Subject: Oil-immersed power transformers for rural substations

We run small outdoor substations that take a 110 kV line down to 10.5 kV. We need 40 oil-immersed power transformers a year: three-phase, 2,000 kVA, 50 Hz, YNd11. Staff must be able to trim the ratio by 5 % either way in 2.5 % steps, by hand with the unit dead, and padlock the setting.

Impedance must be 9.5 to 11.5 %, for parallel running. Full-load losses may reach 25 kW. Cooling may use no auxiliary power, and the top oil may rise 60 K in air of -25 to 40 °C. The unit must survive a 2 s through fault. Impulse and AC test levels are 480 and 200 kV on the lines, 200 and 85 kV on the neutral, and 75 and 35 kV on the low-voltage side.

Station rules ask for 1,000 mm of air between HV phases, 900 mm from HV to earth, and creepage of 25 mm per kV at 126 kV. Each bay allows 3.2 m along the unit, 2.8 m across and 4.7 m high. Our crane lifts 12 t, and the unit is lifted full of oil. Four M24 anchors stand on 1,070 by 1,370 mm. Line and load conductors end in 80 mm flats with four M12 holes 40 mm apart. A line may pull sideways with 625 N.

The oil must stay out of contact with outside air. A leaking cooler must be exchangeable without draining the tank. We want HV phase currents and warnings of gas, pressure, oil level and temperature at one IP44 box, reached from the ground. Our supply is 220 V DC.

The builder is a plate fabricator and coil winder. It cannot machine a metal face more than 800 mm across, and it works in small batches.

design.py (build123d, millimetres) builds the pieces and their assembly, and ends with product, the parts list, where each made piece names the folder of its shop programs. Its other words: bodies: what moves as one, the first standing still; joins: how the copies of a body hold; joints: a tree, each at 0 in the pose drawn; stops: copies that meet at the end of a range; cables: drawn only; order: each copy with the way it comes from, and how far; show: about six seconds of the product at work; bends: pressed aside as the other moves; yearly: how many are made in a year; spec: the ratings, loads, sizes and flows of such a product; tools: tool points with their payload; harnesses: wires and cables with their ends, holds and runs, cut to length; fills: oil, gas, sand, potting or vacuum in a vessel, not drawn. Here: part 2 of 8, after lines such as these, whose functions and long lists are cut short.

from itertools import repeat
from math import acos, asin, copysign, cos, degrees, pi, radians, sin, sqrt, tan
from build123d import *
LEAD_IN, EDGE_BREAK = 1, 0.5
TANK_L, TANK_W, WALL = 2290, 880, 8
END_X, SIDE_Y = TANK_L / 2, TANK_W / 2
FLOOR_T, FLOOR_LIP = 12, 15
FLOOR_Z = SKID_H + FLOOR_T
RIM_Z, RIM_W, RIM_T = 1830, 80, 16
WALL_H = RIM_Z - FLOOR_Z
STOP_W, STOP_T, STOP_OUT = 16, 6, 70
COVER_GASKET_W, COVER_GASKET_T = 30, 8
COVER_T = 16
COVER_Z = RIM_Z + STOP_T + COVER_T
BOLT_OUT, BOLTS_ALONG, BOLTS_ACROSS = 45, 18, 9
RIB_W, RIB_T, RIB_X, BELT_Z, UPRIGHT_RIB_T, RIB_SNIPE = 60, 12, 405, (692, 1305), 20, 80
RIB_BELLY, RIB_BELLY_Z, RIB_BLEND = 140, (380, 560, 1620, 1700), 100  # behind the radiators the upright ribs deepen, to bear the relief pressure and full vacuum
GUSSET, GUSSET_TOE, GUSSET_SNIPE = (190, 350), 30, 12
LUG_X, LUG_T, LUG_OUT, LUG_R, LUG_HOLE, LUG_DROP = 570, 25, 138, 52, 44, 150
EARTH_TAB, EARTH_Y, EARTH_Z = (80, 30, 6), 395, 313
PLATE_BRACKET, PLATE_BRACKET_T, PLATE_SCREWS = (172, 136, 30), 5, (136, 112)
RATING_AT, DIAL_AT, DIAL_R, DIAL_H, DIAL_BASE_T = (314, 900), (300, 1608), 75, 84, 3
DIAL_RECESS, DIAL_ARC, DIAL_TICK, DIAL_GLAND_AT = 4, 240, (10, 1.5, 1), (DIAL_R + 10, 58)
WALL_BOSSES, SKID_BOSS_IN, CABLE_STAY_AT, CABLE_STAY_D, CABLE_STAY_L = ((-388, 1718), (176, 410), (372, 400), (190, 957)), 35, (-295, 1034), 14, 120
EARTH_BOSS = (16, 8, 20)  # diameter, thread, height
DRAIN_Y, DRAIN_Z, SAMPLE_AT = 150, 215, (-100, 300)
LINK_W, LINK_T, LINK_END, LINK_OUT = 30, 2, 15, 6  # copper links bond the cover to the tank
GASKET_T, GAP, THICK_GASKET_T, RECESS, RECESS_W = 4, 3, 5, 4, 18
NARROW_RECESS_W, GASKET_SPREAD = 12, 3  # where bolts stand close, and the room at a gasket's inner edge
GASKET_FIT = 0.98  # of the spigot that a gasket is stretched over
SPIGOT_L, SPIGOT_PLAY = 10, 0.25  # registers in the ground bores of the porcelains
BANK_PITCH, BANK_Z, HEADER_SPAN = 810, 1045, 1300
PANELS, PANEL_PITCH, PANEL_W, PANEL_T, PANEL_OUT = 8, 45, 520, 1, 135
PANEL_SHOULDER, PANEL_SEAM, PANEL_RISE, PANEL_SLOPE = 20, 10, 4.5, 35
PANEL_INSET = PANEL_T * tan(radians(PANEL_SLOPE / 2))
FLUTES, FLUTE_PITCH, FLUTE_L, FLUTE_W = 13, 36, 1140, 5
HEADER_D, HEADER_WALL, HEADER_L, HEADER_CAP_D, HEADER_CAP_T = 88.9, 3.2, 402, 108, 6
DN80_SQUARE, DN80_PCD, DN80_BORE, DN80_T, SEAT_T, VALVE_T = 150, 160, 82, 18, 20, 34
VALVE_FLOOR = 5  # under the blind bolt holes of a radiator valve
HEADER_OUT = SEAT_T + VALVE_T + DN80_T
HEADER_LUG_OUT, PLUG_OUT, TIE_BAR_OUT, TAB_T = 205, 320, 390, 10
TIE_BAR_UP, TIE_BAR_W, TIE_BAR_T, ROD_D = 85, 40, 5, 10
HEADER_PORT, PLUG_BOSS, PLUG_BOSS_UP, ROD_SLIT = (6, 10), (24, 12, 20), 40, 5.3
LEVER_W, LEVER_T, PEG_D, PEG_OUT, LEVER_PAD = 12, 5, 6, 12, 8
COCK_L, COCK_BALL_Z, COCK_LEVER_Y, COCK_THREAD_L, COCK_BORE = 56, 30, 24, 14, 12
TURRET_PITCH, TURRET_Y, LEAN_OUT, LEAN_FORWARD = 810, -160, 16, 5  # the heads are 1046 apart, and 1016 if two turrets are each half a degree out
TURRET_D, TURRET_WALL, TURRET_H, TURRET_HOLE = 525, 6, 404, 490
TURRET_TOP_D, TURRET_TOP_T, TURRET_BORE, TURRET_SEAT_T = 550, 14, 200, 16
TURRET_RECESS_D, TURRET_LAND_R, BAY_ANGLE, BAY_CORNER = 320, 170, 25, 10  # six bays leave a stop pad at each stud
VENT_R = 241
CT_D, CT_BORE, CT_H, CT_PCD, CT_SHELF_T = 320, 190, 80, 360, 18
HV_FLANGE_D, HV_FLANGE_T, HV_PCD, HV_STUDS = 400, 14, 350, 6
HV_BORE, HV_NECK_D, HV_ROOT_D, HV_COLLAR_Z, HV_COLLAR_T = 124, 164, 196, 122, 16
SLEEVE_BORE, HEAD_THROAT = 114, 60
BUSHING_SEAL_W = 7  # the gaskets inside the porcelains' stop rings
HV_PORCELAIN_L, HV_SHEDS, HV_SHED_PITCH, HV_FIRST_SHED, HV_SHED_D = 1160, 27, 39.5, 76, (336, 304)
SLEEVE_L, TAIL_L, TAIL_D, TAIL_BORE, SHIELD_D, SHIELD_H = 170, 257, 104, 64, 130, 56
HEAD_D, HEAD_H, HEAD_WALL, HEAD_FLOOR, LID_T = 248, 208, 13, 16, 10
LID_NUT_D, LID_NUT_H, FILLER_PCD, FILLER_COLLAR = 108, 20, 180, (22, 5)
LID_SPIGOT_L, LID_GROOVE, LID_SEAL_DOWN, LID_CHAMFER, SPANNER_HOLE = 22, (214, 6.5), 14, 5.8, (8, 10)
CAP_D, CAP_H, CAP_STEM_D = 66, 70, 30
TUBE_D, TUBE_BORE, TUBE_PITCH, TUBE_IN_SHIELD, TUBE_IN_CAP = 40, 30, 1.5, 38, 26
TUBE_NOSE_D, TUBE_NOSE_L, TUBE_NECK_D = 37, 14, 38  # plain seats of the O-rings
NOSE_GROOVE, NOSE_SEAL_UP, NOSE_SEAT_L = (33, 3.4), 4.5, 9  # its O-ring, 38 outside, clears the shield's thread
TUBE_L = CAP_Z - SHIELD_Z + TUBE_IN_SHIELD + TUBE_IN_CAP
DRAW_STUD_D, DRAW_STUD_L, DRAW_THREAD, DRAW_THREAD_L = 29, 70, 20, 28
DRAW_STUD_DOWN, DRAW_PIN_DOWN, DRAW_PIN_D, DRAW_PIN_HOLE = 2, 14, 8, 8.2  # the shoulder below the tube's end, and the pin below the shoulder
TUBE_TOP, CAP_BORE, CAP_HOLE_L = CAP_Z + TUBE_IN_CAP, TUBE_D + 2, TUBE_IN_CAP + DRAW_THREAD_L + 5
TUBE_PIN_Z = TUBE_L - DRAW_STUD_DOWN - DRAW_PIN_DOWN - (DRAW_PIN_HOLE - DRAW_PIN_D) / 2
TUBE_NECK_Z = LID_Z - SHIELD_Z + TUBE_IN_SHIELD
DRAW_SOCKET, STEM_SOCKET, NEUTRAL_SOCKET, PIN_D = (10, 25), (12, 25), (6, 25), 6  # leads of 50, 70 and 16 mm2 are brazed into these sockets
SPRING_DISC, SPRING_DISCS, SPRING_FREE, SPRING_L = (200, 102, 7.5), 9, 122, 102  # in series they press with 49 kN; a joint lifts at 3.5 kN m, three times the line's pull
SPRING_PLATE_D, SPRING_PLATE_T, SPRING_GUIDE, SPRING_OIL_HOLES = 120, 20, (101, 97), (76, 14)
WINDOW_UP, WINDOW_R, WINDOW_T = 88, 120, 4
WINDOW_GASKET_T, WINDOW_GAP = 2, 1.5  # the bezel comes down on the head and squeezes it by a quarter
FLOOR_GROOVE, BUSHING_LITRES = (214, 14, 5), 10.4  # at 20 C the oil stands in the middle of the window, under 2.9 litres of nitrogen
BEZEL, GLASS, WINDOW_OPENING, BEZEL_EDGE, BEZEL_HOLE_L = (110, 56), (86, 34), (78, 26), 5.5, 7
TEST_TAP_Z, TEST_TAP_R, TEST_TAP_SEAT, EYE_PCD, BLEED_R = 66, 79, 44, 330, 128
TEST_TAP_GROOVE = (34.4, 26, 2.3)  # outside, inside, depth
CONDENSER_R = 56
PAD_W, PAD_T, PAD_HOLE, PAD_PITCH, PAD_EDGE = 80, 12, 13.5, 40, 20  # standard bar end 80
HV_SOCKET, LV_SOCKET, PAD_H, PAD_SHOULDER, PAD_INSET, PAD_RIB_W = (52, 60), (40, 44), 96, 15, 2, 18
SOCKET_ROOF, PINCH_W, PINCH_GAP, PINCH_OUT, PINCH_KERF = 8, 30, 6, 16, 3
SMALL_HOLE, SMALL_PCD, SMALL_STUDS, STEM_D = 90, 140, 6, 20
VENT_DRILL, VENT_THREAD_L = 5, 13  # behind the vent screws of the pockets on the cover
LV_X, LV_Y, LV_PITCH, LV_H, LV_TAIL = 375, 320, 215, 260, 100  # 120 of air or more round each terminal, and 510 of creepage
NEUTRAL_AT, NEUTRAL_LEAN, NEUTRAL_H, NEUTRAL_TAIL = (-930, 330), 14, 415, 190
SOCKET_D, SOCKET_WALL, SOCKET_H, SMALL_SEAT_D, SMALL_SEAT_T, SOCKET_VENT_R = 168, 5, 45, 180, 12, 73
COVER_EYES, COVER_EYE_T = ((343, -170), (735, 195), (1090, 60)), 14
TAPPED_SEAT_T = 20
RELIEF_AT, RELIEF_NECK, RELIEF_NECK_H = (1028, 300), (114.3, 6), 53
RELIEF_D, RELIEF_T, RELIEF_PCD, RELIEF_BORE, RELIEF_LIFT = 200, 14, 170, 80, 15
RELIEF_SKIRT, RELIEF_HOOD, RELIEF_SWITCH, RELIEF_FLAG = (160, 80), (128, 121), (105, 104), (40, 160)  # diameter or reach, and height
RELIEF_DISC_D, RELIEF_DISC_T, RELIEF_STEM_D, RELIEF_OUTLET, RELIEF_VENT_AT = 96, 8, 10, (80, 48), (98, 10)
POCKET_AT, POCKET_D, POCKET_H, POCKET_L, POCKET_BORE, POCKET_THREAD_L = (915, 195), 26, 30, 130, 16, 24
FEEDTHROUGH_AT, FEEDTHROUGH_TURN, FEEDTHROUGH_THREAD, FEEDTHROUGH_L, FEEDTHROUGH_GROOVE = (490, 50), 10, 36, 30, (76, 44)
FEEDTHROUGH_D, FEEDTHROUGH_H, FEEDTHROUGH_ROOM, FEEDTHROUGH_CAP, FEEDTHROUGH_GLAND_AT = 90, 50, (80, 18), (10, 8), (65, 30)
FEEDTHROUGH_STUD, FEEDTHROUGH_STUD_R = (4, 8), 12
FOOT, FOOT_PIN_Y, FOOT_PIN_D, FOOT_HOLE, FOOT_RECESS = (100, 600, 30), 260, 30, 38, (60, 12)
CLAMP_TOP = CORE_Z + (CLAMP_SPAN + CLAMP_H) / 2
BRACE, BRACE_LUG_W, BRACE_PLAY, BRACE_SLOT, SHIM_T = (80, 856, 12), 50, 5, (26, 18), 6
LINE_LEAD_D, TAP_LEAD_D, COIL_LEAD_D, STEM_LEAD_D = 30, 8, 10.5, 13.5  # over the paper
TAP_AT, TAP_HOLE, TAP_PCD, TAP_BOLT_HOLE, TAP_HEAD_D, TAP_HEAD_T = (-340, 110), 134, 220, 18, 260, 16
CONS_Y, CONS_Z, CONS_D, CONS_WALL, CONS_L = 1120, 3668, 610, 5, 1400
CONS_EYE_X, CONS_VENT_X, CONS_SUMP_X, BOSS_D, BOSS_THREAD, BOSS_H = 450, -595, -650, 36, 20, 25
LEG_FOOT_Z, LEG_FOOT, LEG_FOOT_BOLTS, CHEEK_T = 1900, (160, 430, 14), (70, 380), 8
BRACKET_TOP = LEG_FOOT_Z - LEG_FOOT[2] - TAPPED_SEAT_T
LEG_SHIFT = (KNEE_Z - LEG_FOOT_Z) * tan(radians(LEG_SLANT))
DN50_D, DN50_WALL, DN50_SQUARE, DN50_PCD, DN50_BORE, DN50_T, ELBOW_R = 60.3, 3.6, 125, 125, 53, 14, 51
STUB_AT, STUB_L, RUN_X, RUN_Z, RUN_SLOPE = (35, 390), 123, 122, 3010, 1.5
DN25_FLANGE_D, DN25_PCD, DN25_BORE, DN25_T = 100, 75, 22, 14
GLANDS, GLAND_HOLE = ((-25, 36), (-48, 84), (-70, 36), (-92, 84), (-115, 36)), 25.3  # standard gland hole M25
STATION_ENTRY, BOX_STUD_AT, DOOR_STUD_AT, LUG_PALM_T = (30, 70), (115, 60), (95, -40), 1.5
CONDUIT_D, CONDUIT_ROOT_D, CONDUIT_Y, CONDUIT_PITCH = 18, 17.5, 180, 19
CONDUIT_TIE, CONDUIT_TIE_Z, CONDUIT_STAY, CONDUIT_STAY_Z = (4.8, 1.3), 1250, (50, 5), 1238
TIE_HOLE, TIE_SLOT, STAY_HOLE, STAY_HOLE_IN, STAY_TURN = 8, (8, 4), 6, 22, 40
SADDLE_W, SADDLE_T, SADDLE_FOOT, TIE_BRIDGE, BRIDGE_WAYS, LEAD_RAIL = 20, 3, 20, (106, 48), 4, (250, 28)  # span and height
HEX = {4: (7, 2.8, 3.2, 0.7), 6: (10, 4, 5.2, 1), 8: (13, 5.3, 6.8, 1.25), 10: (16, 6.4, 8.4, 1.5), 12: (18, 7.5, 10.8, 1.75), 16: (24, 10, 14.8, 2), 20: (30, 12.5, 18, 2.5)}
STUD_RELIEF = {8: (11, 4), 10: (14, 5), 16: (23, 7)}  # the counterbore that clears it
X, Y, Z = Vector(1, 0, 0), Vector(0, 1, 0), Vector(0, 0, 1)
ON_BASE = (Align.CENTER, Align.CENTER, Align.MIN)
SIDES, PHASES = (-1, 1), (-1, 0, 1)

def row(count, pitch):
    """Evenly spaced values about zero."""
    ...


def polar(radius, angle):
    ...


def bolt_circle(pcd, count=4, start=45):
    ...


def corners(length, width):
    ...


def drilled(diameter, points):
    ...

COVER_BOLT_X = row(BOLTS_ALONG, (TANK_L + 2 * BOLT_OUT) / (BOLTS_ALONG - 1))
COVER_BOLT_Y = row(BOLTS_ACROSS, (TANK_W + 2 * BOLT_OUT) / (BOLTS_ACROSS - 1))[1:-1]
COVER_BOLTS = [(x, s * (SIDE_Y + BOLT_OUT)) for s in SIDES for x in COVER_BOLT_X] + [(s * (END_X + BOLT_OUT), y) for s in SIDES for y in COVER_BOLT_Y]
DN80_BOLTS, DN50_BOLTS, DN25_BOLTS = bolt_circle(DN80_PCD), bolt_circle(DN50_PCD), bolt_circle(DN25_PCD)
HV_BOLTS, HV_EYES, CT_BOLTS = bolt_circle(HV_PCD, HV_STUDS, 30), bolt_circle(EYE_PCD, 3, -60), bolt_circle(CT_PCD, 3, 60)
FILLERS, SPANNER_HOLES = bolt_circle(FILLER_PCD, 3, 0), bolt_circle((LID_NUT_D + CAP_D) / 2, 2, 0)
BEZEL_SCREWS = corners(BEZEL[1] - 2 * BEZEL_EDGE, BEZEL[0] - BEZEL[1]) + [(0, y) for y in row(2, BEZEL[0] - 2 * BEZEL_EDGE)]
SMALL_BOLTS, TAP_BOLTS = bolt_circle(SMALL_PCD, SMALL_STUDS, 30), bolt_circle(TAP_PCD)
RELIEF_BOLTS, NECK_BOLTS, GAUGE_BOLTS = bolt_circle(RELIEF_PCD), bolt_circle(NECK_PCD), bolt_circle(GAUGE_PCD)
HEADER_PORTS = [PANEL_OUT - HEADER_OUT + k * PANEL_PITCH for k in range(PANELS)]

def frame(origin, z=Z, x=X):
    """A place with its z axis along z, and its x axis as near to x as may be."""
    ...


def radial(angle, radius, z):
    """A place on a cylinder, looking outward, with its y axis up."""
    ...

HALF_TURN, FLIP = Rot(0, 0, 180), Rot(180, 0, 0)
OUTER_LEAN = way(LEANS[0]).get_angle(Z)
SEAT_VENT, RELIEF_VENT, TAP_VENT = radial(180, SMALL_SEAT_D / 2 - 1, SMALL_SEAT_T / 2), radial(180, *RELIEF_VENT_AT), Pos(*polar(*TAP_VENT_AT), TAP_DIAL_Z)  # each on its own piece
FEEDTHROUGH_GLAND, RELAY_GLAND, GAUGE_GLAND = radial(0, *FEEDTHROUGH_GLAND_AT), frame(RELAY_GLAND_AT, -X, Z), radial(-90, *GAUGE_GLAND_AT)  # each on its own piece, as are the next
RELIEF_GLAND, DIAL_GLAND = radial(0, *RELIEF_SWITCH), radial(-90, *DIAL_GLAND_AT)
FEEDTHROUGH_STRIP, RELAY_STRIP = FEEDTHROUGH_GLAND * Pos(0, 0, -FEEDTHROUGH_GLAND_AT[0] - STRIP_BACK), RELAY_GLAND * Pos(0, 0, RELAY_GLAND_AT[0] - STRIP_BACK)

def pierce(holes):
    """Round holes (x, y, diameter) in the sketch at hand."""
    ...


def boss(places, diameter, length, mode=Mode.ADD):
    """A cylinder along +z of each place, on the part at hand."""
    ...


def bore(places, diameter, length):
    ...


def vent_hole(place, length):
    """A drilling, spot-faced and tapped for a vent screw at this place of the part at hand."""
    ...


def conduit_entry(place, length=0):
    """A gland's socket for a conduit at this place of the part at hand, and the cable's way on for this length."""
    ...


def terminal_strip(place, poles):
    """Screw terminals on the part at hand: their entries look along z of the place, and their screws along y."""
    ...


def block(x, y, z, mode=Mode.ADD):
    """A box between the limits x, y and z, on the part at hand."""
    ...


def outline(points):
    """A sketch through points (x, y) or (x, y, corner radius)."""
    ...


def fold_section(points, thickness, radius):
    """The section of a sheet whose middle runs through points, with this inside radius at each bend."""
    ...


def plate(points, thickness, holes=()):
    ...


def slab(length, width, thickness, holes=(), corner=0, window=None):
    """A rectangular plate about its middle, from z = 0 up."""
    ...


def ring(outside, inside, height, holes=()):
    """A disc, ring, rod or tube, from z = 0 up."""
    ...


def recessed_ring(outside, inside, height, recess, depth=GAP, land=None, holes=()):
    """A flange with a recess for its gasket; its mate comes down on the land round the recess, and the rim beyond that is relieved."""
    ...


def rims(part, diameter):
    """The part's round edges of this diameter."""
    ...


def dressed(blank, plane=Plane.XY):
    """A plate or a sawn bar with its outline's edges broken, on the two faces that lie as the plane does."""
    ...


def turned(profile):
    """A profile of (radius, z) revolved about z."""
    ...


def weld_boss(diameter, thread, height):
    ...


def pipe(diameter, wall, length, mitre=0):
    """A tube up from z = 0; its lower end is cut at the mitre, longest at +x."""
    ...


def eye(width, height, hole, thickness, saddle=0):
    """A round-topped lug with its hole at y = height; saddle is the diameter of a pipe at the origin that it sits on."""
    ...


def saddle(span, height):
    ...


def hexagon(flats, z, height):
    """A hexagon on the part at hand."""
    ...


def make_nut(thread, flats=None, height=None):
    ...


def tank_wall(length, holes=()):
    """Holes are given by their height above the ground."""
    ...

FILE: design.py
def make_side_wall():
    """Its two outer upright edges are the tank's corners, and are broken; the others lie in welds or under the cover."""
    with BuildPart() as part:
        add(tank_wall(TANK_L, [(k * BANK_PITCH, BANK_Z + z, DN80_BORE) for k in PHASES for z in row(2, HEADER_SPAN)]))
        chamfer(part.edges().filter_by(Axis.Y).group_by(Axis.Z)[-1], EDGE_BREAK)
    return part.part


def make_box_end_wall():
    return tank_wall(TANK_W - 2 * WALL)


def make_drain_end_wall():
    return tank_wall(TANK_W - 2 * WALL, [(DRAIN_Y, DRAIN_Z, DN50_BORE), (*SAMPLE_AT, 16)])


def make_long_rim_bar():
    return dressed(slab(TANK_L + 2 * RIM_W, RIM_W, RIM_T, [(x, BOLT_OUT - RIM_W / 2, 14) for x in COVER_BOLT_X]), Plane.YZ)


def make_short_rim_bar():
    return slab(RIM_W, TANK_W, RIM_T, [(BOLT_OUT - RIM_W / 2, y, 14) for y in COVER_BOLT_Y])


def make_long_gasket_stop():
    return slab(TANK_L + RIM_W, STOP_W, STOP_T)


def make_short_gasket_stop():
    return slab(STOP_W, TANK_W + RIM_W, STOP_T)


def make_upright_rib():
    top = WALL_H - RIM_T
    belly = [(depth, z - FLOOR_Z, RIB_BLEND) for depth, z in zip((RIB_W, RIB_BELLY, RIB_BELLY, RIM_W), RIB_BELLY_Z)]
    return dressed(plate([(0, 0), (FLOOR_LIP, 0), (RIB_W, RIB_SNIPE), *belly, (RIM_W, top), (0, top)], UPRIGHT_RIB_T))


def make_floor_gusset():
    """Inside the tank, it ties the foot of an upright rib to the floor"""
    reach, height = GUSSET
    return plate([(GUSSET_SNIPE, 0), (reach, 0), (reach, GUSSET_TOE, 20), (GUSSET_TOE, height, 20), (0, height), (0, GUSSET_SNIPE)], UPRIGHT_RIB_T)


def make_middle_belt_rib():
    return slab(2 * RIB_X - UPRIGHT_RIB_T, RIB_W, RIB_T)


def make_outer_belt_rib():
    return dressed(slab(END_X - RIB_X - UPRIGHT_RIB_T / 2, RIB_W, RIB_T), Plane.YZ)


def make_end_belt_rib():
    reach, snipe = SIDE_Y + RIB_W, 10
    return dressed(plate([(0, -reach), (RIB_W - snipe, -reach), (RIB_W, snipe - reach), (RIB_W, reach - snipe), (RIB_W - snipe, reach), (0, reach)], RIB_T))


def make_slotted_belt_rib():
    with BuildPart() as part:
        add(make_end_belt_rib())
        with BuildSketch(), Locations((RIB_W / 2, CONDUIT_Y)):  # way for the conduits
            SlotOverall((len(GLANDS) + 1) * CONDUIT_PITCH, 26, rotation=90)
        extrude(amount=RIB_T, mode=Mode.SUBTRACT)
        chamfer(part.edges(Select.LAST).filter_by(Plane.XY), EDGE_BREAK)
    return part.part


def make_lug_rib():
    """Leads the pull of a lifting lug into the wall, and its moment into the rim and the upper belt, on which it stands."""
    foot = BELT_Z[1] - RIM_Z
    return plate([(0, foot), (RIB_W, foot), (RIM_W, -LUG_DROP), (RIM_W, -RIM_T), (0, -RIM_T)], LUG_T)


def make_lifting_lug():
    outer = LUG_OUT + LUG_R
    with BuildPart() as part:
        with BuildSketch():
            add(outline([(RIM_W, -LUG_DROP), (RIM_W + 8, -LUG_DROP), (outer, -LUG_R), (outer, 0), (RIM_W, 0)]))
            with Locations((LUG_OUT, 0)):
                Circle(LUG_R)
            pierce([(LUG_OUT, 0, LUG_HOLE)])
        extrude(amount=LUG_T)
    return part.part


def make_radiator_seat():
    return slab(DN80_SQUARE, DN80_SQUARE, SEAT_T, [(0, 0, DN80_BORE)], corner=12)


def make_earth_tab():
    return slab(*EARTH_TAB, drilled(13, [(-5, 0), (25, 0)]))


def make_earthing_boss():
    """Tapped M8 for a bonding strap."""
    return weld_boss(*EARTH_BOSS)


def make_instrument_bracket():
    (length, height, depth), t = PLATE_BRACKET, PLATE_BRACKET_T
    x, z = (length - t) / 2, depth - t / 2
    with BuildPart() as part:
        with BuildSketch(Plane.XZ):
            add(fold_section([(-x, 0), (-x, z), (x, z), (x, 0)], t, t))
        extrude(amount=height / 2, both=True)
        bore(corners(*PLATE_SCREWS), 5, depth)
    return part.part


def make_cable_stay():
    with BuildPart() as part:
        add(ring(CABLE_STAY_D, 0, CABLE_STAY_L))
        bore([radial(0, -CABLE_STAY_D / 2, CABLE_STAY_L - STAY_HOLE_IN)], STAY_HOLE, CABLE_STAY_D)  # for a tie
    return part.part


def make_conduit_stay():
    return slab((RIB_W + CONDUIT_ROOT_D) / 2, *CONDUIT_STAY, [(0, CONDUIT_TIE_Z - CONDUIT_STAY_Z, TIE_HOLE)])


def make_tie_bridge():
    """Keeps the conduits off the hot steel; each is tied between two slots"""
    with BuildPart() as part:
        add(saddle(*TIE_BRIDGE))
        with BuildSketch(), GridLocations(CONDUIT_PITCH, 0, BRIDGE_WAYS + 1, 1):
            SlotOverall(*TIE_SLOT, rotation=90)
        extrude(amount=TIE_BRIDGE[1], mode=Mode.SUBTRACT)
    return part.part


def make_locating_pin():
    r = FOOT_PIN_D / 2
    return turned([(0, 0), (r, 0), (r, 35), (r - 7, 55), (0, 55)])


def make_brace_lug():
    """A top brace is shimmed on its foot, and its upright stiffens the wall behind a lifting lug"""
    x, top = BRACE[0] / 2 + BRACE_PLAY, RIM_Z - CLAMP_TOP + SHIM_T
    with BuildPart() as part:
        add(plate([(-x, -LUG_T), (x + LUG_T, -LUG_T), (x + LUG_T, top), (x, top), (x, 0, 3), (-x, 0)], BRACE_LUG_W))
        bore([frame((0, 0, BRACE_LUG_W / 2), -Y)], 16, LUG_T)
    return part.part


def make_bracket_cheek():
    """Stands on the upper belt and reaches out under a conservator leg"""
    reach = CONS_Y - LEG_SHIFT + LEG_FOOT[1] / 2 - SIDE_Y
    top, notch, clear = BRACKET_TOP - BELT_Z[1], RIM_Z - RIM_T - BELT_Z[1], RIM_W + 15
    with BuildPart() as part:
        with BuildSketch():
            add(outline([(0, 0), (RIB_W, 0), (reach, top - 60), (reach, top), (clear + 60, top), (clear, notch), (0, notch)]))
            with Locations((TIE_BAR_OUT + TIE_BAR_T / 2, BANK_Z + HEADER_SPAN / 2 + TIE_BAR_UP - BELT_Z[1])):
                Circle(32, mode=Mode.SUBTRACT)
        extrude(amount=CHEEK_T)
    return dressed(part.part)


def make_bracket_plate():
    """Tapped for the bolts of a conservator leg"""
    return dressed(slab(*LEG_FOOT[:2], TAPPED_SEAT_T, drilled(16, corners(*LEG_FOOT_BOLTS)), corner=10))


# Cover and turrets


def make_cover_gasket():
    return slab(TANK_L + 2 * COVER_GASKET_W, TANK_W + 2 * COVER_GASKET_W, COVER_GASKET_T, corner=30, window=(TANK_L, TANK_W, 5))


def make_cover():
    holes = drilled(14, COVER_BOLTS) + [(k * TURRET_PITCH, TURRET_Y, TURRET_HOLE) for k in PHASES]
    holes += [(LV_X + k * LV_PITCH, LV_Y, SMALL_HOLE + 20) for k in range(3)]
    holes += [(*NEUTRAL_AT, 150), (*TAP_AT, TAP_HOLE), (*STUB_AT, DN50_BORE), (*RELIEF_AT, RELIEF_BORE), (*POCKET_AT, POCKET_D + 0.5), (*FEEDTHROUGH_AT, FEEDTHROUGH_THREAD)]
    return dressed(slab(TANK_L + 2 * RIM_W, TANK_W + 2 * RIM_W, COVER_T, holes))


def earth_link_path():
    """The middle of the strip, about a cover bolt's head: out, down round the rim, and back to the nut."""
    out, top, foot = RIM_W - BOLT_OUT + LINK_OUT, LINK_T / 2, RIM_Z - RIM_T - COVER_Z - LINK_T / 2
    return [(-LINK_END, top), (out, top), (out, foot), (-LINK_END, foot)]


def make_earth_link():
    """A cover bolt presses its ends on bare spots of cover and rim"""
    with BuildPart() as part:
        with BuildSketch(Plane.YZ):
            add(fold_section(earth_link_path(), LINK_T, LINK_T))
        extrude(amount=LINK_W / 2, both=True)
        Hole(7)
    return part.part


def make_cover_eye():
    return eye(90, 48, 36, COVER_EYE_T)


def make_middle_turret():
    return pipe(TURRET_D, TURRET_WALL, TURRET_H, LEAN_FORWARD)


def make_outer_turret():
    return pipe(TURRET_D, TURRET_WALL, TURRET_H, OUTER_LEAN)


def make_turret_top():
    """The seat shuts the tapped holes of the current transformer's bolts"""
    return dressed(ring(TURRET_TOP_D, TURRET_BORE, TURRET_TOP_T, [(VENT_R, 0, DN25_BORE), *drilled(10, CT_BOLTS)]))


def turret_bay(turn):
    """The corners of the bay between two pads; its floor is open to the rim."""
    apex, corner = (TURRET_LAND_R / cos(radians(a)) for a in (BAY_ANGLE - 5, 5))
    left, right = ([(*polar(corner, turn + s * BAY_ANGLE), BAY_CORNER), polar(TURRET_TOP_D / 2, turn + s * BAY_ANGLE)] for s in SIDES)
    return [*left[::-1], (*polar(apex, turn), TURRET_LAND_R), *right]


def turret_seat_rim():
    """The edge break of the bays' floors, as (radius, z); it runs on round the pads."""
    r, floor = HV_FLANGE_D / 2, TURRET_SEAT_T - RECESS
    return [(r, floor - EDGE_BREAK), (r - EDGE_BREAK, floor), (r - EDGE_BREAK, TURRET_SEAT_T)]


def make_turret_seat():
    """The gasket lies in its recess; the bushing's flange comes down on a bare pad at each stud, which also earths it."""
    bay = outline(turret_bay(0))
    with BuildPart() as part:
        add(recessed_ring(HV_FLANGE_D, TURRET_BORE, TURRET_SEAT_T, TURRET_RECESS_D, RECESS))
        with BuildSketch(Plane.XY.offset(TURRET_SEAT_T)), PolarLocations(0, HV_STUDS):
            add(bay)
        extrude(amount=-RECESS, mode=Mode.SUBTRACT)
        add(turned([*turret_seat_rim(), (HV_FLANGE_D / 2, TURRET_SEAT_T)]), mode=Mode.SUBTRACT)
    return part.part


def make_turret_gasket():
    return ring(TURRET_RECESS_D, TURRET_RECESS_D - 2 * RECESS_W, THICK_GASKET_T)


def make_current_transformer():
    return turned([(CT_BORE / 2, 0, 8), (CT_D / 2, 0, 8), (CT_D / 2, CT_H, 8), (CT_BORE / 2, CT_H, 8)])


def make_ct_shelf():
    return ring(CT_PCD + 50, CT_BORE, CT_SHELF_T, drilled(12, CT_BOLTS))


def make_lead_rail():
    """Keeps the current transformers' tails on the turret's wall and under the cover, away from the bushing and the hole's edge"""
    return saddle(*LEAD_RAIL)


def make_ct_feedthrough():
    """Six studs with their nuts under the oil, and six screw terminals in its head"""
    r, shank, (room, floor), (stud, length) = FEEDTHROUGH_D / 2, FEEDTHROUGH_THREAD / 2, FEEDTHROUGH_ROOM, FEEDTHROUGH_STUD
    nut, studs = make_nut(stud), [Pos(x, y, -FEEDTHROUGH_L) * FLIP for x, y in bolt_circle(2 * FEEDTHROUGH_STUD_R, 6, 30)]
    with BuildPart() as part:
        add(turned([(0, -FEEDTHROUGH_L), (shank, -FEEDTHROUGH_L), (shank, 0), (r, 0), (r, FEEDTHROUGH_H), (room / 2, FEEDTHROUGH_H), (room / 2, floor), (0, floor)]))
        boss([FEEDTHROUGH_GLAND * FLIP], 26, FEEDTHROUGH_GLAND_AT[0] - room / 2 - 1)
        conduit_entry(FEEDTHROUGH_GLAND, FEEDTHROUGH_GLAND_AT[0])
        terminal_strip(FEEDTHROUGH_STRIP, len(studs))
        add(ring(*FEEDTHROUGH_GROOVE, GAP), mode=Mode.SUBTRACT)
        boss(studs, stud, length)
        with Locations(*[place * Pos(0, 0, LUG_PALM_T) for place in studs]):
            add(nut)
    return part.part


def make_feedthrough_cap():
    r, spigot, (height, depth) = FEEDTHROUGH_D / 2, FEEDTHROUGH_ROOM[0] / 2, FEEDTHROUGH_CAP
    return turned([(0, -depth), (spigot, -depth), (spigot, 0), (r, 0), (r, height, 8), (0, height)])


def make_feedthrough_gasket():
    return ring(FEEDTHROUGH_GROOVE[0], FEEDTHROUGH_GROOVE[1] + 4 * GASKET_SPREAD, GASKET_T)


def make_neutral_socket():
    return pipe(SOCKET_D, SOCKET_WALL, SOCKET_H, NEUTRAL_LEAN)


def make_bushing_seat():
    return ring(SMALL_SEAT_D, SMALL_HOLE, SMALL_SEAT_T)


def make_neutral_seat():
    """On its uphill side one screw vents the socket's corner and the gap round the porcelain"""
    with BuildPart() as part:
        add(make_bushing_seat())
        vent_hole(SEAT_VENT, SMALL_SEAT_D / 2)
        bore([(-SOCKET_VENT_R, 0)], VENT_DRILL, SMALL_SEAT_T / 2)
    return part.part


def make_tap_seat():
    return recessed_ring(TAP_HEAD_D, TAP_HOLE, TAPPED_SEAT_T, TAP_HOLE + 2 * NARROW_RECESS_W, holes=drilled(10, TAP_BOLTS))


def make_relief_neck():
    return pipe(*RELIEF_NECK, RELIEF_NECK_H)


def make_relief_flange():
    return ring(RELIEF_D, RELIEF_BORE, RELIEF_T, drilled(12, RELIEF_BOLTS))


def make_relief_gasket():
    return ring(RELIEF_BORE + 2 * RECESS_W, RELIEF_BORE + 10, GASKET_T)


def make_relief_valve():
    """Its one outlet blows over the rear edge, away from the bushings and the box"""
    r, throat, room, guide, roof = RELIEF_D / 2, RELIEF_BORE / 2, RELIEF_DISC_D / 2 + 10, RELIEF_STEM_D / 2 + 0.1, RELIEF_T + RELIEF_DISC_T + RELIEF_LIFT
    (skirt, shoulder), (hood, top), (reach, switch), gallery = RELIEF_SKIRT, RELIEF_HOOD, RELIEF_SWITCH, RELIEF_T + RELIEF_OUTLET[1]
    with BuildPart() as part:
        add(turned([(throat, 0), (r, 0), (r, RELIEF_T), (skirt / 2, shoulder, 6), (hood / 2, shoulder), (hood / 2, top, 4), (guide, top), (guide, roof), (throat / 2, roof),
                    (throat / 2, gallery), (room, gallery), (room, RELIEF_T), (throat, RELIEF_T)]))
        bore([(0, 0, 0)], RELIEF_BORE + 2 * RECESS_W, GAP)
        block((room - 3, reach), row(2, 44), (switch - 16, switch + 16))  # trip switch
        conduit_entry(RELIEF_GLAND)
        with BuildSketch(Plane.XY.offset(RELIEF_T)), PolarLocations(r, len(RELIEF_BOLTS), 45):  # bays for the bolts
            SlotCenterToCenter(RELIEF_D - RELIEF_PCD, 32)
        extrude(amount=shoulder - RELIEF_T, mode=Mode.SUBTRACT)
        with Locations(radial(90, throat, (RELIEF_T + gallery) / 2)):
            Box(*RELIEF_OUTLET, r, align=ON_BASE, mode=Mode.SUBTRACT)
        bore(RELIEF_BOLTS, 14, RELIEF_T)
        vent_hole(RELIEF_VENT, r)  # lets the air out of the neck, from just under the disc
    return part.part


def make_relief_disc():
    """Disc, stem and fluted signal flag."""
    disc, rod, back, foot, (flag, top) = RELIEF_DISC_D / 2, RELIEF_STEM_D / 2, RELIEF_T + RELIEF_DISC_T, RELIEF_HOOD[1] + 1, RELIEF_FLAG
    with BuildPart() as part:
        add(turned([(0, RELIEF_T), (disc, RELIEF_T), (disc, back), (rod, back), (rod, foot), (flag / 2 - 5, foot), (flag / 2 - 5, top - 18), (flag / 2, top - 16),
                    (flag / 2, top, 3), (0, top)]))
        bore([(x, y, foot) for x, y in bolt_circle(flag + 2, 8, 20)], 8, top - foot)
    return part.part


def make_thermometer_pocket():
    r, head, thread, well, step, floor = POCKET_D / 2, BOSS_D / 2, BOSS_THREAD / 2, POCKET_BORE / 2, POCKET_H - POCKET_THREAD_L, 14 - POCKET_L
    return turned([(0, -POCKET_L), (r - 2, -POCKET_L), (r, 2 - POCKET_L), (r, 0), (head, 0), (head, POCKET_H - LEAD_IN), (head - LEAD_IN, POCKET_H),
                   (thread, POCKET_H), (thread, step), (well, step), (well, floor), (0, floor)])


def make_thermometer_bulb():
    with BuildPart() as part:
        add(turned([(0, -140), (7, -140), (7, -16), (10, -16), (10, 0), (6, 0), (6, 40), (0, 40)]))
        hexagon(27, 0, 12)
    return part.part


def dial_face(radius, z, ticks):
    """Sinks a dial with its scale into the face at z of the part at hand."""
    bore([(0, 0, z - DIAL_RECESS)], 2 * (radius - DIAL_RECESS), DIAL_RECESS)
    with Locations((0, 0, z - DIAL_RECESS)), PolarLocations(radius - 14, ticks, 90 - DIAL_ARC / 2, DIAL_ARC, endpoint=True):
        Box(*DIAL_TICK, mode=Mode.SUBTRACT)


def make_bezel(radius, z, depth):
    """Round the rim of a dial's case."""
    outer, lip = radius + 6, radius - DIAL_RECESS
    return turned([(radius, z - depth), (outer, z - depth), (outer, z + 3, 4), (lip, z + 3), (lip, z), (radius, z)])


def make_pointer(radius):
    """For a dial of this radius, at the middle of its scale."""
    with BuildPart() as part:
        extrude(outline([(-3, -18), (3, -18), (0.5, radius - 17), (-0.5, radius - 17)]), 2)
        boss([(0, 0, 0)], 14, 3)
    return part.part

def make_dial_thermometer():
    """A tick for every 10 degrees."""
    with BuildPart() as part:
        add(slab(PLATE_SCREWS[0] + 16, PLATE_SCREWS[1] + 16, DIAL_BASE_T, drilled(5.5, corners(*PLATE_SCREWS)), corner=8))
        boss([(0, 0, DIAL_BASE_T)], 2 * DIAL_R, DIAL_H - DIAL_BASE_T)
        boss([DIAL_GLAND * FLIP], 24, 22)  # gland
        conduit_entry(DIAL_GLAND)
        dial_face(DIAL_R, DIAL_H, 13)
    return part.part


# Radiators


def panel_outline(inset=0):
    x, y = PANEL_W / 2 - inset, HEADER_SPAN / 2 - inset
    half = [(40, -y), (x, PANEL_SHOULDER - y), (x, y - PANEL_SHOULDER), (40, y)]
    return outline(half + [(-u, -v) for u, v in half])


def panel_pillow(z, inset):
    """The fluted swelling of a panel half, standing on z."""
    run = PANEL_RISE / tan(radians(PANEL_SLOPE)) + inset
    with BuildPart() as part:
        with BuildSketch(Plane.XY.offset(z)):
            add(panel_outline(PANEL_SEAM + inset))
        extrude(amount=PANEL_RISE, taper=90 - PANEL_SLOPE)
        with BuildSketch(Plane((0, 0, z + PANEL_RISE), X, -Z)), GridLocations(FLUTE_PITCH, 0, FLUTES, 1):
            SlotOverall(FLUTE_L + 2 * run, FLUTE_W + 2 * run, rotation=90)
        extrude(amount=PANEL_RISE, taper=90 - PANEL_SLOPE, mode=Mode.SUBTRACT)
    return part.part


def make_panel_half():
    with BuildPart() as part:
        extrude(panel_outline(), PANEL_T)
        add(panel_pillow(PANEL_T, 0))
        add(panel_pillow(0, PANEL_INSET), mode=Mode.SUBTRACT)
        bore([(0, y) for y in row(2, HEADER_SPAN)], HEADER_D, PANEL_T + PANEL_RISE)
    return part.part


def make_header():
    """The ports to the panels look to -y, the plug to +y."""
    with BuildPart() as part:
        add(pipe(HEADER_D, HEADER_WALL, HEADER_L), rotation=(0, 0, -90))
        with Locations(*[(0, -HEADER_D / 2, z) for z in HEADER_PORTS]):
            Box(HEADER_D, 2 * HEADER_PORT[1], HEADER_PORT[0], mode=Mode.SUBTRACT)
        bore([radial(90, 0, PLUG_OUT - HEADER_OUT)], PLUG_BOSS[0], HEADER_D)
    return part.part


def make_header_cap():
    return ring(HEADER_CAP_D, 0, HEADER_CAP_T)


def make_header_flange():
    return slab(DN80_SQUARE, DN80_SQUARE, DN80_T, [(0, 0, DN80_BORE), *drilled(18, DN80_BOLTS)], corner=12)


def make_header_lug():
    return eye(70, 76, 28, TAB_T, HEADER_D)


def make_header_tab():
    return eye(TIE_BAR_W, TIE_BAR_UP, 10, TAB_T, HEADER_D)


def make_plug_boss():
    return weld_boss(*PLUG_BOSS)


def make_edge_rod():
    """Its slits sit on the panels' seams, clear of their trimmed edges, and keep their pitch."""
    with BuildPart() as part:
        add(ring(ROD_D, 0, (PANELS - 1) * PANEL_PITCH + 2 * ROD_D), rotation=(0, 0, 180))
        with Locations(*[(-ROD_D / 2, 0, ROD_D + k * PANEL_PITCH) for k in range(PANELS)]):
            Box(2 * ROD_SLIT, 2 * ROD_D, 2 * PANEL_T, mode=Mode.SUBTRACT)
    return part.part


def make_radiator_tie_bar():
    return dressed(slab(2 * BANK_PITCH + 60, TIE_BAR_W, TIE_BAR_T, [(k * BANK_PITCH, 0, 12) for k in PHASES]), Plane.YZ)


# Valves: the flow along z, the spindle along y; the lever turns from +x to +z between two pegs


def lever_stops(y, z):
    block((-22, 22), (y - LEVER_PAD - 4, y), (z - VALVE_T / 2, z + VALVE_T / 2))
    side = (LEVER_W + PEG_D) / 2
    boss([frame((PEG_OUT, y, z - side), Y), frame((-side, y, z + PEG_OUT), Y)], PEG_D, LEVER_T + 1)


def lever(y, z, length):
    boss([frame((0, y, z), Y)], LEVER_W, LEVER_T + 5)
    block((0, length), (y, y + LEVER_T), (z - LEVER_W / 2, z + LEVER_W / 2))


def butterfly_body(square, passage, bolts, thread, floor, recesses):
    """The tapped holes end at floor; recesses are the heights of the gaskets' seats."""
    with BuildPart() as part:
        add(slab(square, square, VALVE_T, [(0, 0, passage)], corner=12))
        bore([(x, y, floor) for x, y in bolts], thread, VALVE_T - floor)
        lever_stops(square / 2 + LEVER_PAD, VALVE_T / 2)
        bore([(0, 0, z) for z in recesses], passage + 2 * RECESS_W, RECESS)
        bore([frame((0, -passage / 2 - 10, VALVE_T / 2), Y)], 10, square)
    return part.part


def make_radiator_valve():
    """It is welded to its seat and tapped blind for the radiator's bolts, so that a radiator comes off with the tank full."""
    return butterfly_body(DN80_SQUARE, DN80_BORE, DN80_BOLTS, 16, VALVE_FLOOR, [VALVE_T - RECESS])


def make_oil_valve():
    """It is tapped from both sides, so that a pipe comes off with the oil behind it."""
    return butterfly_body(DN50_SQUARE, DN50_BORE, DN50_BOLTS, 12, 0, [0, VALVE_T - RECESS])


def make_service_valve():
    """One drains the tank; the other, high on the conservator, takes the vacuum pump and the last of the oil"""
    return butterfly_body(DN50_SQUARE, DN50_BORE, DN50_BOLTS, 12, VALVE_FLOOR, [VALVE_T - RECESS])


def make_butterfly_disc(square, passage):
    """Drawn open."""
    top, foot = square / 2 + LEVER_PAD, -passage / 2 - 9
    with BuildPart() as part:
        boss([frame((-2, 0, VALVE_T / 2), X, Z)], passage - 0.4, 4)
        boss([frame((0, foot, VALVE_T / 2), Y)], 10, top - foot)
        lever(top, VALVE_T / 2, 45)
    return part.part


def make_radiator_gasket():
    return ring(DN80_BORE + 2 * RECESS_W, DN80_BORE + 10, THICK_GASKET_T)


def make_cock_body():
    with BuildPart() as part:
        hexagon(32, 0, COCK_L)
        boss([(0, 0, -COCK_THREAD_L)], BOSS_THREAD, COCK_THREAD_L)
        lever_stops(COCK_LEVER_Y, COCK_BALL_Z)
        bore([(0, 0, -COCK_THREAD_L)], COCK_BORE, COCK_THREAD_L + COCK_L)
        with Locations(frame((0, 0, COCK_BALL_Z), Y)):
            Sphere(11, mode=Mode.SUBTRACT)
        bore([frame((0, 0, COCK_BALL_Z), Y)], 8, COCK_LEVER_Y)
    return part.part


def make_cock_ball():
    """Drawn shut."""
    with BuildPart() as part:
        with Locations(frame((0, 0, COCK_BALL_Z), Y, Z)):
            Sphere(10.95)
        boss([frame((0, 0, COCK_BALL_Z), Y)], 8, COCK_LEVER_Y)
        lever(COCK_LEVER_Y, COCK_BALL_Z, 60)
        bore([frame((-COCK_BORE, 0, COCK_BALL_Z), X, Y)], COCK_BORE, 2 * COCK_BORE)
    return part.part


# Bushings


def sheds(root, diameters, first, pitch, count):
    """The profile of drooping sheds, upward."""
    points = []
    for k in range(count):
        tip, z = diameters[k % len(diameters)] / 2, first + k * pitch
        points += [(root / 2, z + 3, 6), (tip, z - 4, 3), (tip, z + 4, 3), (root / 2, z + 24, 6)]
    return points


def make_hv_porcelain():
    """Its ends and the registers in them are ground."""
    register, inner, outer, top, land = HV_BORE / 2, HV_BORE / 2 + 3, HV_ROOT_D / 2, HV_PORCELAIN_L, 2 * SPIGOT_L
    return turned([(register, 0), (outer, 0), *sheds(HV_ROOT_D, HV_SHED_D, HV_FIRST_SHED, HV_SHED_PITCH, HV_SHEDS), (outer, top), (register, top),
                   (register, top - land), (inner, top - 2 * land), (inner, 2 * land), (register, land)])


def make_tail_porcelain():
    return turned([(TAIL_BORE / 2, 0), (TAIL_D / 2, 0), (HV_NECK_D / 2, TAIL_L), (HV_BORE / 2, TAIL_L), (HV_BORE / 2, TAIL_L - SPIGOT_L), (TAIL_BORE / 2, SPIGOT_L)])


def make_bushing_flange():
    inner, spigot, neck, collar, rim = SLEEVE_BORE / 2, HV_BORE / 2 - SPIGOT_PLAY, HV_NECK_D / 2, HV_ROOT_D / 2, HV_FLANGE_D / 2
    foot, top = -SLEEVE_L - SPIGOT_L, HV_COLLAR_Z + SPIGOT_L
    with BuildPart() as part:
        add(turned([(inner, foot), (spigot - LEAD_IN, foot), (spigot, foot + LEAD_IN), (spigot, -SLEEVE_L), (neck, -SLEEVE_L), (neck, 0, 5), (rim, 0), (rim, HV_FLANGE_T),
                    (neck, HV_FLANGE_T, 10), (neck, HV_COLLAR_Z - HV_COLLAR_T, 5), (collar, HV_COLLAR_Z - HV_COLLAR_T), (collar, HV_COLLAR_Z), (spigot, HV_COLLAR_Z),
                    (spigot, top - LEAD_IN), (spigot - LEAD_IN, top), (inner, top)]))
        chamfer(rims(part, HV_FLANGE_D) + rims(part, HV_ROOT_D), EDGE_BREAK)
        bore(HV_BOLTS, 19, HV_FLANGE_T)
        bore(HV_BOLTS, *STUD_RELIEF[16])
        bore(HV_EYES, 10, HV_FLANGE_T)
        bore([(BLEED_R, 0)], 12, HV_FLANGE_T)
        bore([radial(0, 0, TEST_TAP_Z)], 20, neck)
        bore([radial(0, TEST_TAP_R, TEST_TAP_Z)], TEST_TAP_SEAT, 10)
    return part.part


def make_test_tap():
    """Its sprung pin bears on the last foil, and its cap earths the pin."""
    foil = CONDENSER_R - TEST_TAP_R
    with BuildPart() as part:
        add(turned([(0, foil), (3, foil), (3, -16), (10, -16), (10, 0), (21, 0), (21, 8), (16, 8), (16, 30, 3), (0, 30)]))
        hexagon(19, 30, 10)
        add(ring(*TEST_TAP_GROOVE), mode=Mode.SUBTRACT)
    return part.part


def bushing_gasket(register):
    return ring(register + 2 * BUSHING_SEAL_W, int(GASKET_FIT * (register - 2 * SPIGOT_PLAY)), GASKET_T)


def stop_ring(outside, register):
    """It cushions a porcelain's ground end, bears the springs' load and walls in the gasket"""
    return ring(outside, register + 2 * NARROW_RECESS_W, GAP)


def make_porcelain_gasket():
    return bushing_gasket(HV_BORE)


def make_end_gasket():
    return bushing_gasket(TAIL_BORE)


def make_porcelain_stop_ring():
    return stop_ring(HV_ROOT_D, HV_BORE)


def make_tail_stop_ring():
    return stop_ring(HV_NECK_D, HV_BORE)


def make_end_stop_ring():
    return stop_ring(TAIL_D, TAIL_BORE)


def make_cap_gasket():
    return ring(CAP_D - 4, TUBE_D, GASKET_T)


def tube_seats():
    """The profiles of the central tube's nose and neck, where the O-rings sit."""
    r, nose, root, neck = TUBE_D / 2, TUBE_NOSE_D / 2 - 0.1, NOSE_GROOVE[0] / 2, TUBE_NECK_D / 2
    low, high = (NOSE_SEAL_UP + z for z in row(2, NOSE_GROOVE[1]))
    return ([(nose - 0.4, 0), (nose, 0.5), (nose, low), (root, low), (root, high), (nose, high), (nose, TUBE_NOSE_L), (r - LEAD_IN, TUBE_NOSE_L), (r, TUBE_NOSE_L + LEAD_IN)],
            [(r, TUBE_NECK_Z - LEAD_IN), (neck, TUBE_NECK_Z), (neck, TUBE_NECK_Z + LID_T), (r, TUBE_NECK_Z + LID_T + LEAD_IN)])


def make_central_tube():
    """The cap seats on its end and draws the stud's pin up against the cross hole"""
    r, inner, (nose, neck) = TUBE_D / 2, TUBE_BORE / 2, tube_seats()
    with BuildPart() as part:
        add(turned([(inner, 0), *nose, *neck, (r, TUBE_L - LEAD_IN), (r - LEAD_IN, TUBE_L), (inner, TUBE_L)]))
        bore([radial(0, -r, TUBE_PIN_Z)], DRAW_PIN_HOLE, TUBE_D)
    return part.part


def make_draw_stud():
    """Brazed to the line lead, drawn up the central tube and pinned there; the cap is tightened on it with 40 N m"""
    r, thread, socket, floor = DRAW_STUD_D / 2, DRAW_THREAD / 2, DRAW_SOCKET[0] / 2, DRAW_SOCKET[1] - DRAW_STUD_L
    with BuildPart() as part:
        add(turned([(0, floor), (socket, floor), (socket, -DRAW_STUD_L), (r - 3, -DRAW_STUD_L), (r, 3 - DRAW_STUD_L), (r, -2), (r - 2, 0), (thread, 0),
                    (thread, DRAW_THREAD_L - LEAD_IN), (thread - LEAD_IN, DRAW_THREAD_L), (0, DRAW_THREAD_L)]))
        bore([radial(0, -r, -DRAW_PIN_DOWN)], DRAW_PIN_D, DRAW_STUD_D)
    return part.part


def make_condenser_core():
    """Oiled paper with graded foils"""
    r = TUBE_D / 2
    return turned([(r, -400), (r + 5, -400), (CONDENSER_R, -190), (CONDENSER_R, 250), (r + 5, 1230), (r, 1230)])


def make_end_shield():
    """Below its thread a cone leads the tube's O-ring into its seat; the mouth takes the end of the line lead's thick paper."""
    r, spigot, thread, seat, way_in = SHIELD_D / 2, TAIL_BORE / 2 - SPIGOT_PLAY, TUBE_D / 2, TUBE_NOSE_D / 2, LINE_LEAD_D / 2 + 1
    step, core, floor = TUBE_NOSE_L - TUBE_IN_SHIELD - 2, thread - TUBE_PITCH / 2, -TUBE_IN_SHIELD - 0.5
    return turned([(way_in, -SHIELD_H, 6), (r, -SHIELD_H, 30), (r, 0, 12), (spigot, 0), (spigot, SPIGOT_L - LEAD_IN), (spigot - LEAD_IN, SPIGOT_L),
                   (thread, SPIGOT_L), (thread, step), (core, step), (seat, NOSE_SEAT_L - TUBE_IN_SHIELD), (seat, floor), (way_in, floor)])


def window_seats():
    """The seats of bezel and glass, and the opening: the radius of each floor, its length and its width."""
    return [(WINDOW_R, BEZEL[0] + 1, BEZEL[1] + 1), (WINDOW_R - WINDOW_T - WINDOW_GAP, GLASS[0] + 1, GLASS[1] + 1), (HEAD_D / 2 - HEAD_WALL - 2, *WINDOW_OPENING)]


def floor_groove():
    """It leads the oil under the disc springs, from the throat out past their rim"""
    length, width, depth = FLOOR_GROOVE
    with BuildPart() as part:
        with BuildSketch(Plane.XY.offset(HEAD_FLOOR - depth)):
            SlotOverall(length, width, rotation=90)
        extrude(amount=3 * depth)
        fillet(part.edges().group_by(Axis.Z)[0], 3)
    return part.part


def make_bushing_head():
    r, inner, spigot = HEAD_D / 2, HEAD_D / 2 - HEAD_WALL, HV_BORE / 2 - SPIGOT_PLAY
    with BuildPart() as part:
        add(turned([(HEAD_THROAT / 2, -SPIGOT_L), (spigot - LEAD_IN, -SPIGOT_L), (spigot, LEAD_IN - SPIGOT_L), (spigot, 0), (r, 0, 18), (r, HEAD_H - EDGE_BREAK), (r - EDGE_BREAK, HEAD_H),
                    (inner + LEAD_IN, HEAD_H), (inner, HEAD_H - 3), (inner, HEAD_FLOOR, 8), (HEAD_THROAT / 2, HEAD_FLOOR)]))
        add(floor_groove(), mode=Mode.SUBTRACT)
        for floor, length, width in window_seats():
            with BuildSketch(Plane(radial(0, floor, WINDOW_UP))):
                SlotOverall(length, width, rotation=90)
            extrude(amount=2 * HEAD_WALL, mode=Mode.SUBTRACT)
        bore([radial(0, WINDOW_R - BEZEL_HOLE_L, WINDOW_UP) * Pos(*spot) for spot in BEZEL_SCREWS], 4, BEZEL_HOLE_L)
    return part.part


def make_window_gasket():
    with BuildPart() as part:
        with BuildSketch():
            SlotOverall(*GLASS, rotation=90)
            SlotOverall(*WINDOW_OPENING, rotation=90, mode=Mode.SUBTRACT)
        extrude(amount=WINDOW_GASKET_T)
    return part.part


def make_oil_window():
    with BuildPart() as part:
        with BuildSketch():
            SlotOverall(*GLASS, rotation=90)
        extrude(amount=WINDOW_T)
    return part.part


def make_window_bezel():
    with BuildPart() as part:
        with BuildSketch():
            SlotOverall(*BEZEL, rotation=90)
            SlotOverall(*WINDOW_OPENING, rotation=90, mode=Mode.SUBTRACT)
            pierce(drilled(4.5, BEZEL_SCREWS))
        extrude(amount=WINDOW_T)
    return part.part


def make_head_spring():
    """A column of disc springs as it is fitted; the lowest stands on its rim"""
    (outside, inside, thickness), pitch, land = SPRING_DISC, SPRING_L / SPRING_DISCS, 2
    with BuildPart() as part:
        with BuildSketch(Plane.XZ):
            for k in range(SPRING_DISCS):
                (foot, head), inward, z = (outside / 2, inside / 2)[::(-1) ** k], land * (-1) ** k, k * pitch
                add(outline([(foot, z), (foot - inward, z), (head, z + pitch - thickness), (head, z + pitch), (head + inward, z + pitch), (foot, z + thickness)]))
        revolve(axis=Axis.Z)
    return part.part


def make_spring_plate():
    """Its spigot guides the disc springs, and two holes let the oil past them"""
    r, hole, guide, length = SPRING_PLATE_D / 2, TUBE_D / 2 + SPIGOT_PLAY, SPRING_GUIDE[0] / 2, SPRING_GUIDE[1]
    with BuildPart() as part:
        add(turned([(hole, -length), (guide - 2, -length), (guide, 2 - length), (guide, 0), (r, 0), (r, SPRING_PLATE_T), (hole, SPRING_PLATE_T)]))
        bore([(0, y, -length) for y in row(2, SPRING_OIL_HOLES[0])], SPRING_OIL_HOLES[1], length + SPRING_PLATE_T)
    return part.part


def make_tube_nut():
    with BuildPart() as part:
        add(ring(58, TUBE_D, 9))
        with PolarLocations(29, 4):
            Box(5, 6, 9, align=ON_BASE, mode=Mode.SUBTRACT)
    return part.part


def make_head_lid():
    """It is screwed onto the tube and slides in the head on the O-ring of its spigot; the lid nut locks it, and presses another into the chamfer round the tube"""
    r, spigot, root, hole = HEAD_D / 2, HEAD_D / 2 - HEAD_WALL - 0.1, LID_GROOVE[0] / 2, TUBE_D / 2
    (low, high), mouth, throat = (z - LID_SEAL_DOWN for z in row(2, LID_GROOVE[1])), TUBE_NECK_D / 2 + LID_CHAMFER, hole + SPIGOT_PLAY
    with BuildPart() as part:
        add(turned([(hole, -LID_SPIGOT_L), (spigot - LEAD_IN, -LID_SPIGOT_L), (spigot, LEAD_IN - LID_SPIGOT_L), (spigot, low), (root, low), (root, high),
                    (spigot, high), (spigot, 0), (r - LEAD_IN, 0), (r, LEAD_IN), (r, LID_T - 2), (r - 2, LID_T), (mouth, LID_T),
                    (throat, LID_T + throat - mouth), (throat, 0), (hole, 0)]))
        bore([(x, y, -LID_SPIGOT_L) for x, y in FILLERS], 12, LID_SPIGOT_L + LID_T)
    return part.part


def make_filler_plug(thread, length):
    with BuildPart() as part:
        hexagon(HEX[thread][0], 0, FILLER_COLLAR[1] + HEX[thread][1])
        boss([(0, 0, 0)], *FILLER_COLLAR)
        boss([(0, 0, -length)], thread, length)
    return part.part


def make_lid_nut():
    """It keeps the bushing sealed while the cap is off for the draw lead."""
    with BuildPart() as part:
        add(weld_boss(LID_NUT_D, TUBE_D, LID_NUT_H))
        bore([(x, y, LID_NUT_H - SPANNER_HOLE[1]) for x, y in SPANNER_HOLES], *SPANNER_HOLE)
    return part.part


def make_terminal_cap():
    """The floor of its plain bore seats on the tube, which preloads the thread that carries the line current and stops the gasket's squeeze"""
    r, stem, skirt, top = CAP_D / 2, CAP_STEM_D / 2, CAP_BORE / 2, CAP_H + HV_SOCKET[1] - 10
    return turned([(skirt, 0), (r, 0), (r, CAP_H, 3), (stem, CAP_H), (stem, top - LEAD_IN), (stem - LEAD_IN, top), (0, top),
                   (0, CAP_HOLE_L), (DRAW_THREAD / 2, CAP_HOLE_L), (DRAW_THREAD / 2, TUBE_IN_CAP), (skirt, TUBE_IN_CAP)])


def pinch_bolts(socket):
    diameter, jaws = socket[0], socket[1] - SOCKET_ROOF - PINCH_KERF
    return [frame(((diameter + PINCH_OUT) / 2 - 1, -PINCH_W / 2, jaws / 2 + z), -Y) for z in row(2, jaws / 2)]


def terminal_casting(socket):
    """A socket with a lug for two pinch bolts at one side, and a flat pad that rises from the other, backed by a rib."""
    (diameter, height), w, face = socket, PAD_W / 2, PAD_INSET - socket[0] / 2
    heel, toe = face + PAD_T / 2, diameter / 2 - 5
    with BuildPart() as part:
        half = [(PAD_T / 2, height - 2 * SOCKET_ROOF), (w, height + PAD_SHOULDER, 4), (w, height + PAD_H, 4)]
        with BuildSketch(Plane.YZ.offset(face)):
            add(outline(half + [(-p[0], *p[1:]) for p in half[::-1]]))
        extrude(amount=PAD_T)
        with BuildSketch(Plane.XZ):
            add(outline([(heel, height - 1), (toe, height - 1), (toe, height + 3), (heel, height + PAD_SHOULDER)]))
        extrude(amount=PAD_RIB_W / 2, both=True)
        fillet(part.edges(Select.NEW), 1)
        boss([(0, 0, 0)], diameter, height)
        fillet(part.edges(Select.NEW).group_by(Axis.Z)[-1], 1)
        block((0, diameter / 2 + PINCH_OUT), row(2, PINCH_W), (0, height - SOCKET_ROOF - PINCH_KERF))
        fillet([e for e in part.edges(Select.NEW) if e.center().Z > 1 and e.length < diameter], 1)
    return part.part


def pad_holes(socket):
    """Standard bar end 80."""
    return [frame((PAD_INSET - socket[0] / 2, y, socket[1] + PAD_H - PAD_EDGE - PAD_PITCH / 2 + z), X, Y) for y, z in corners(PAD_PITCH, PAD_PITCH)]
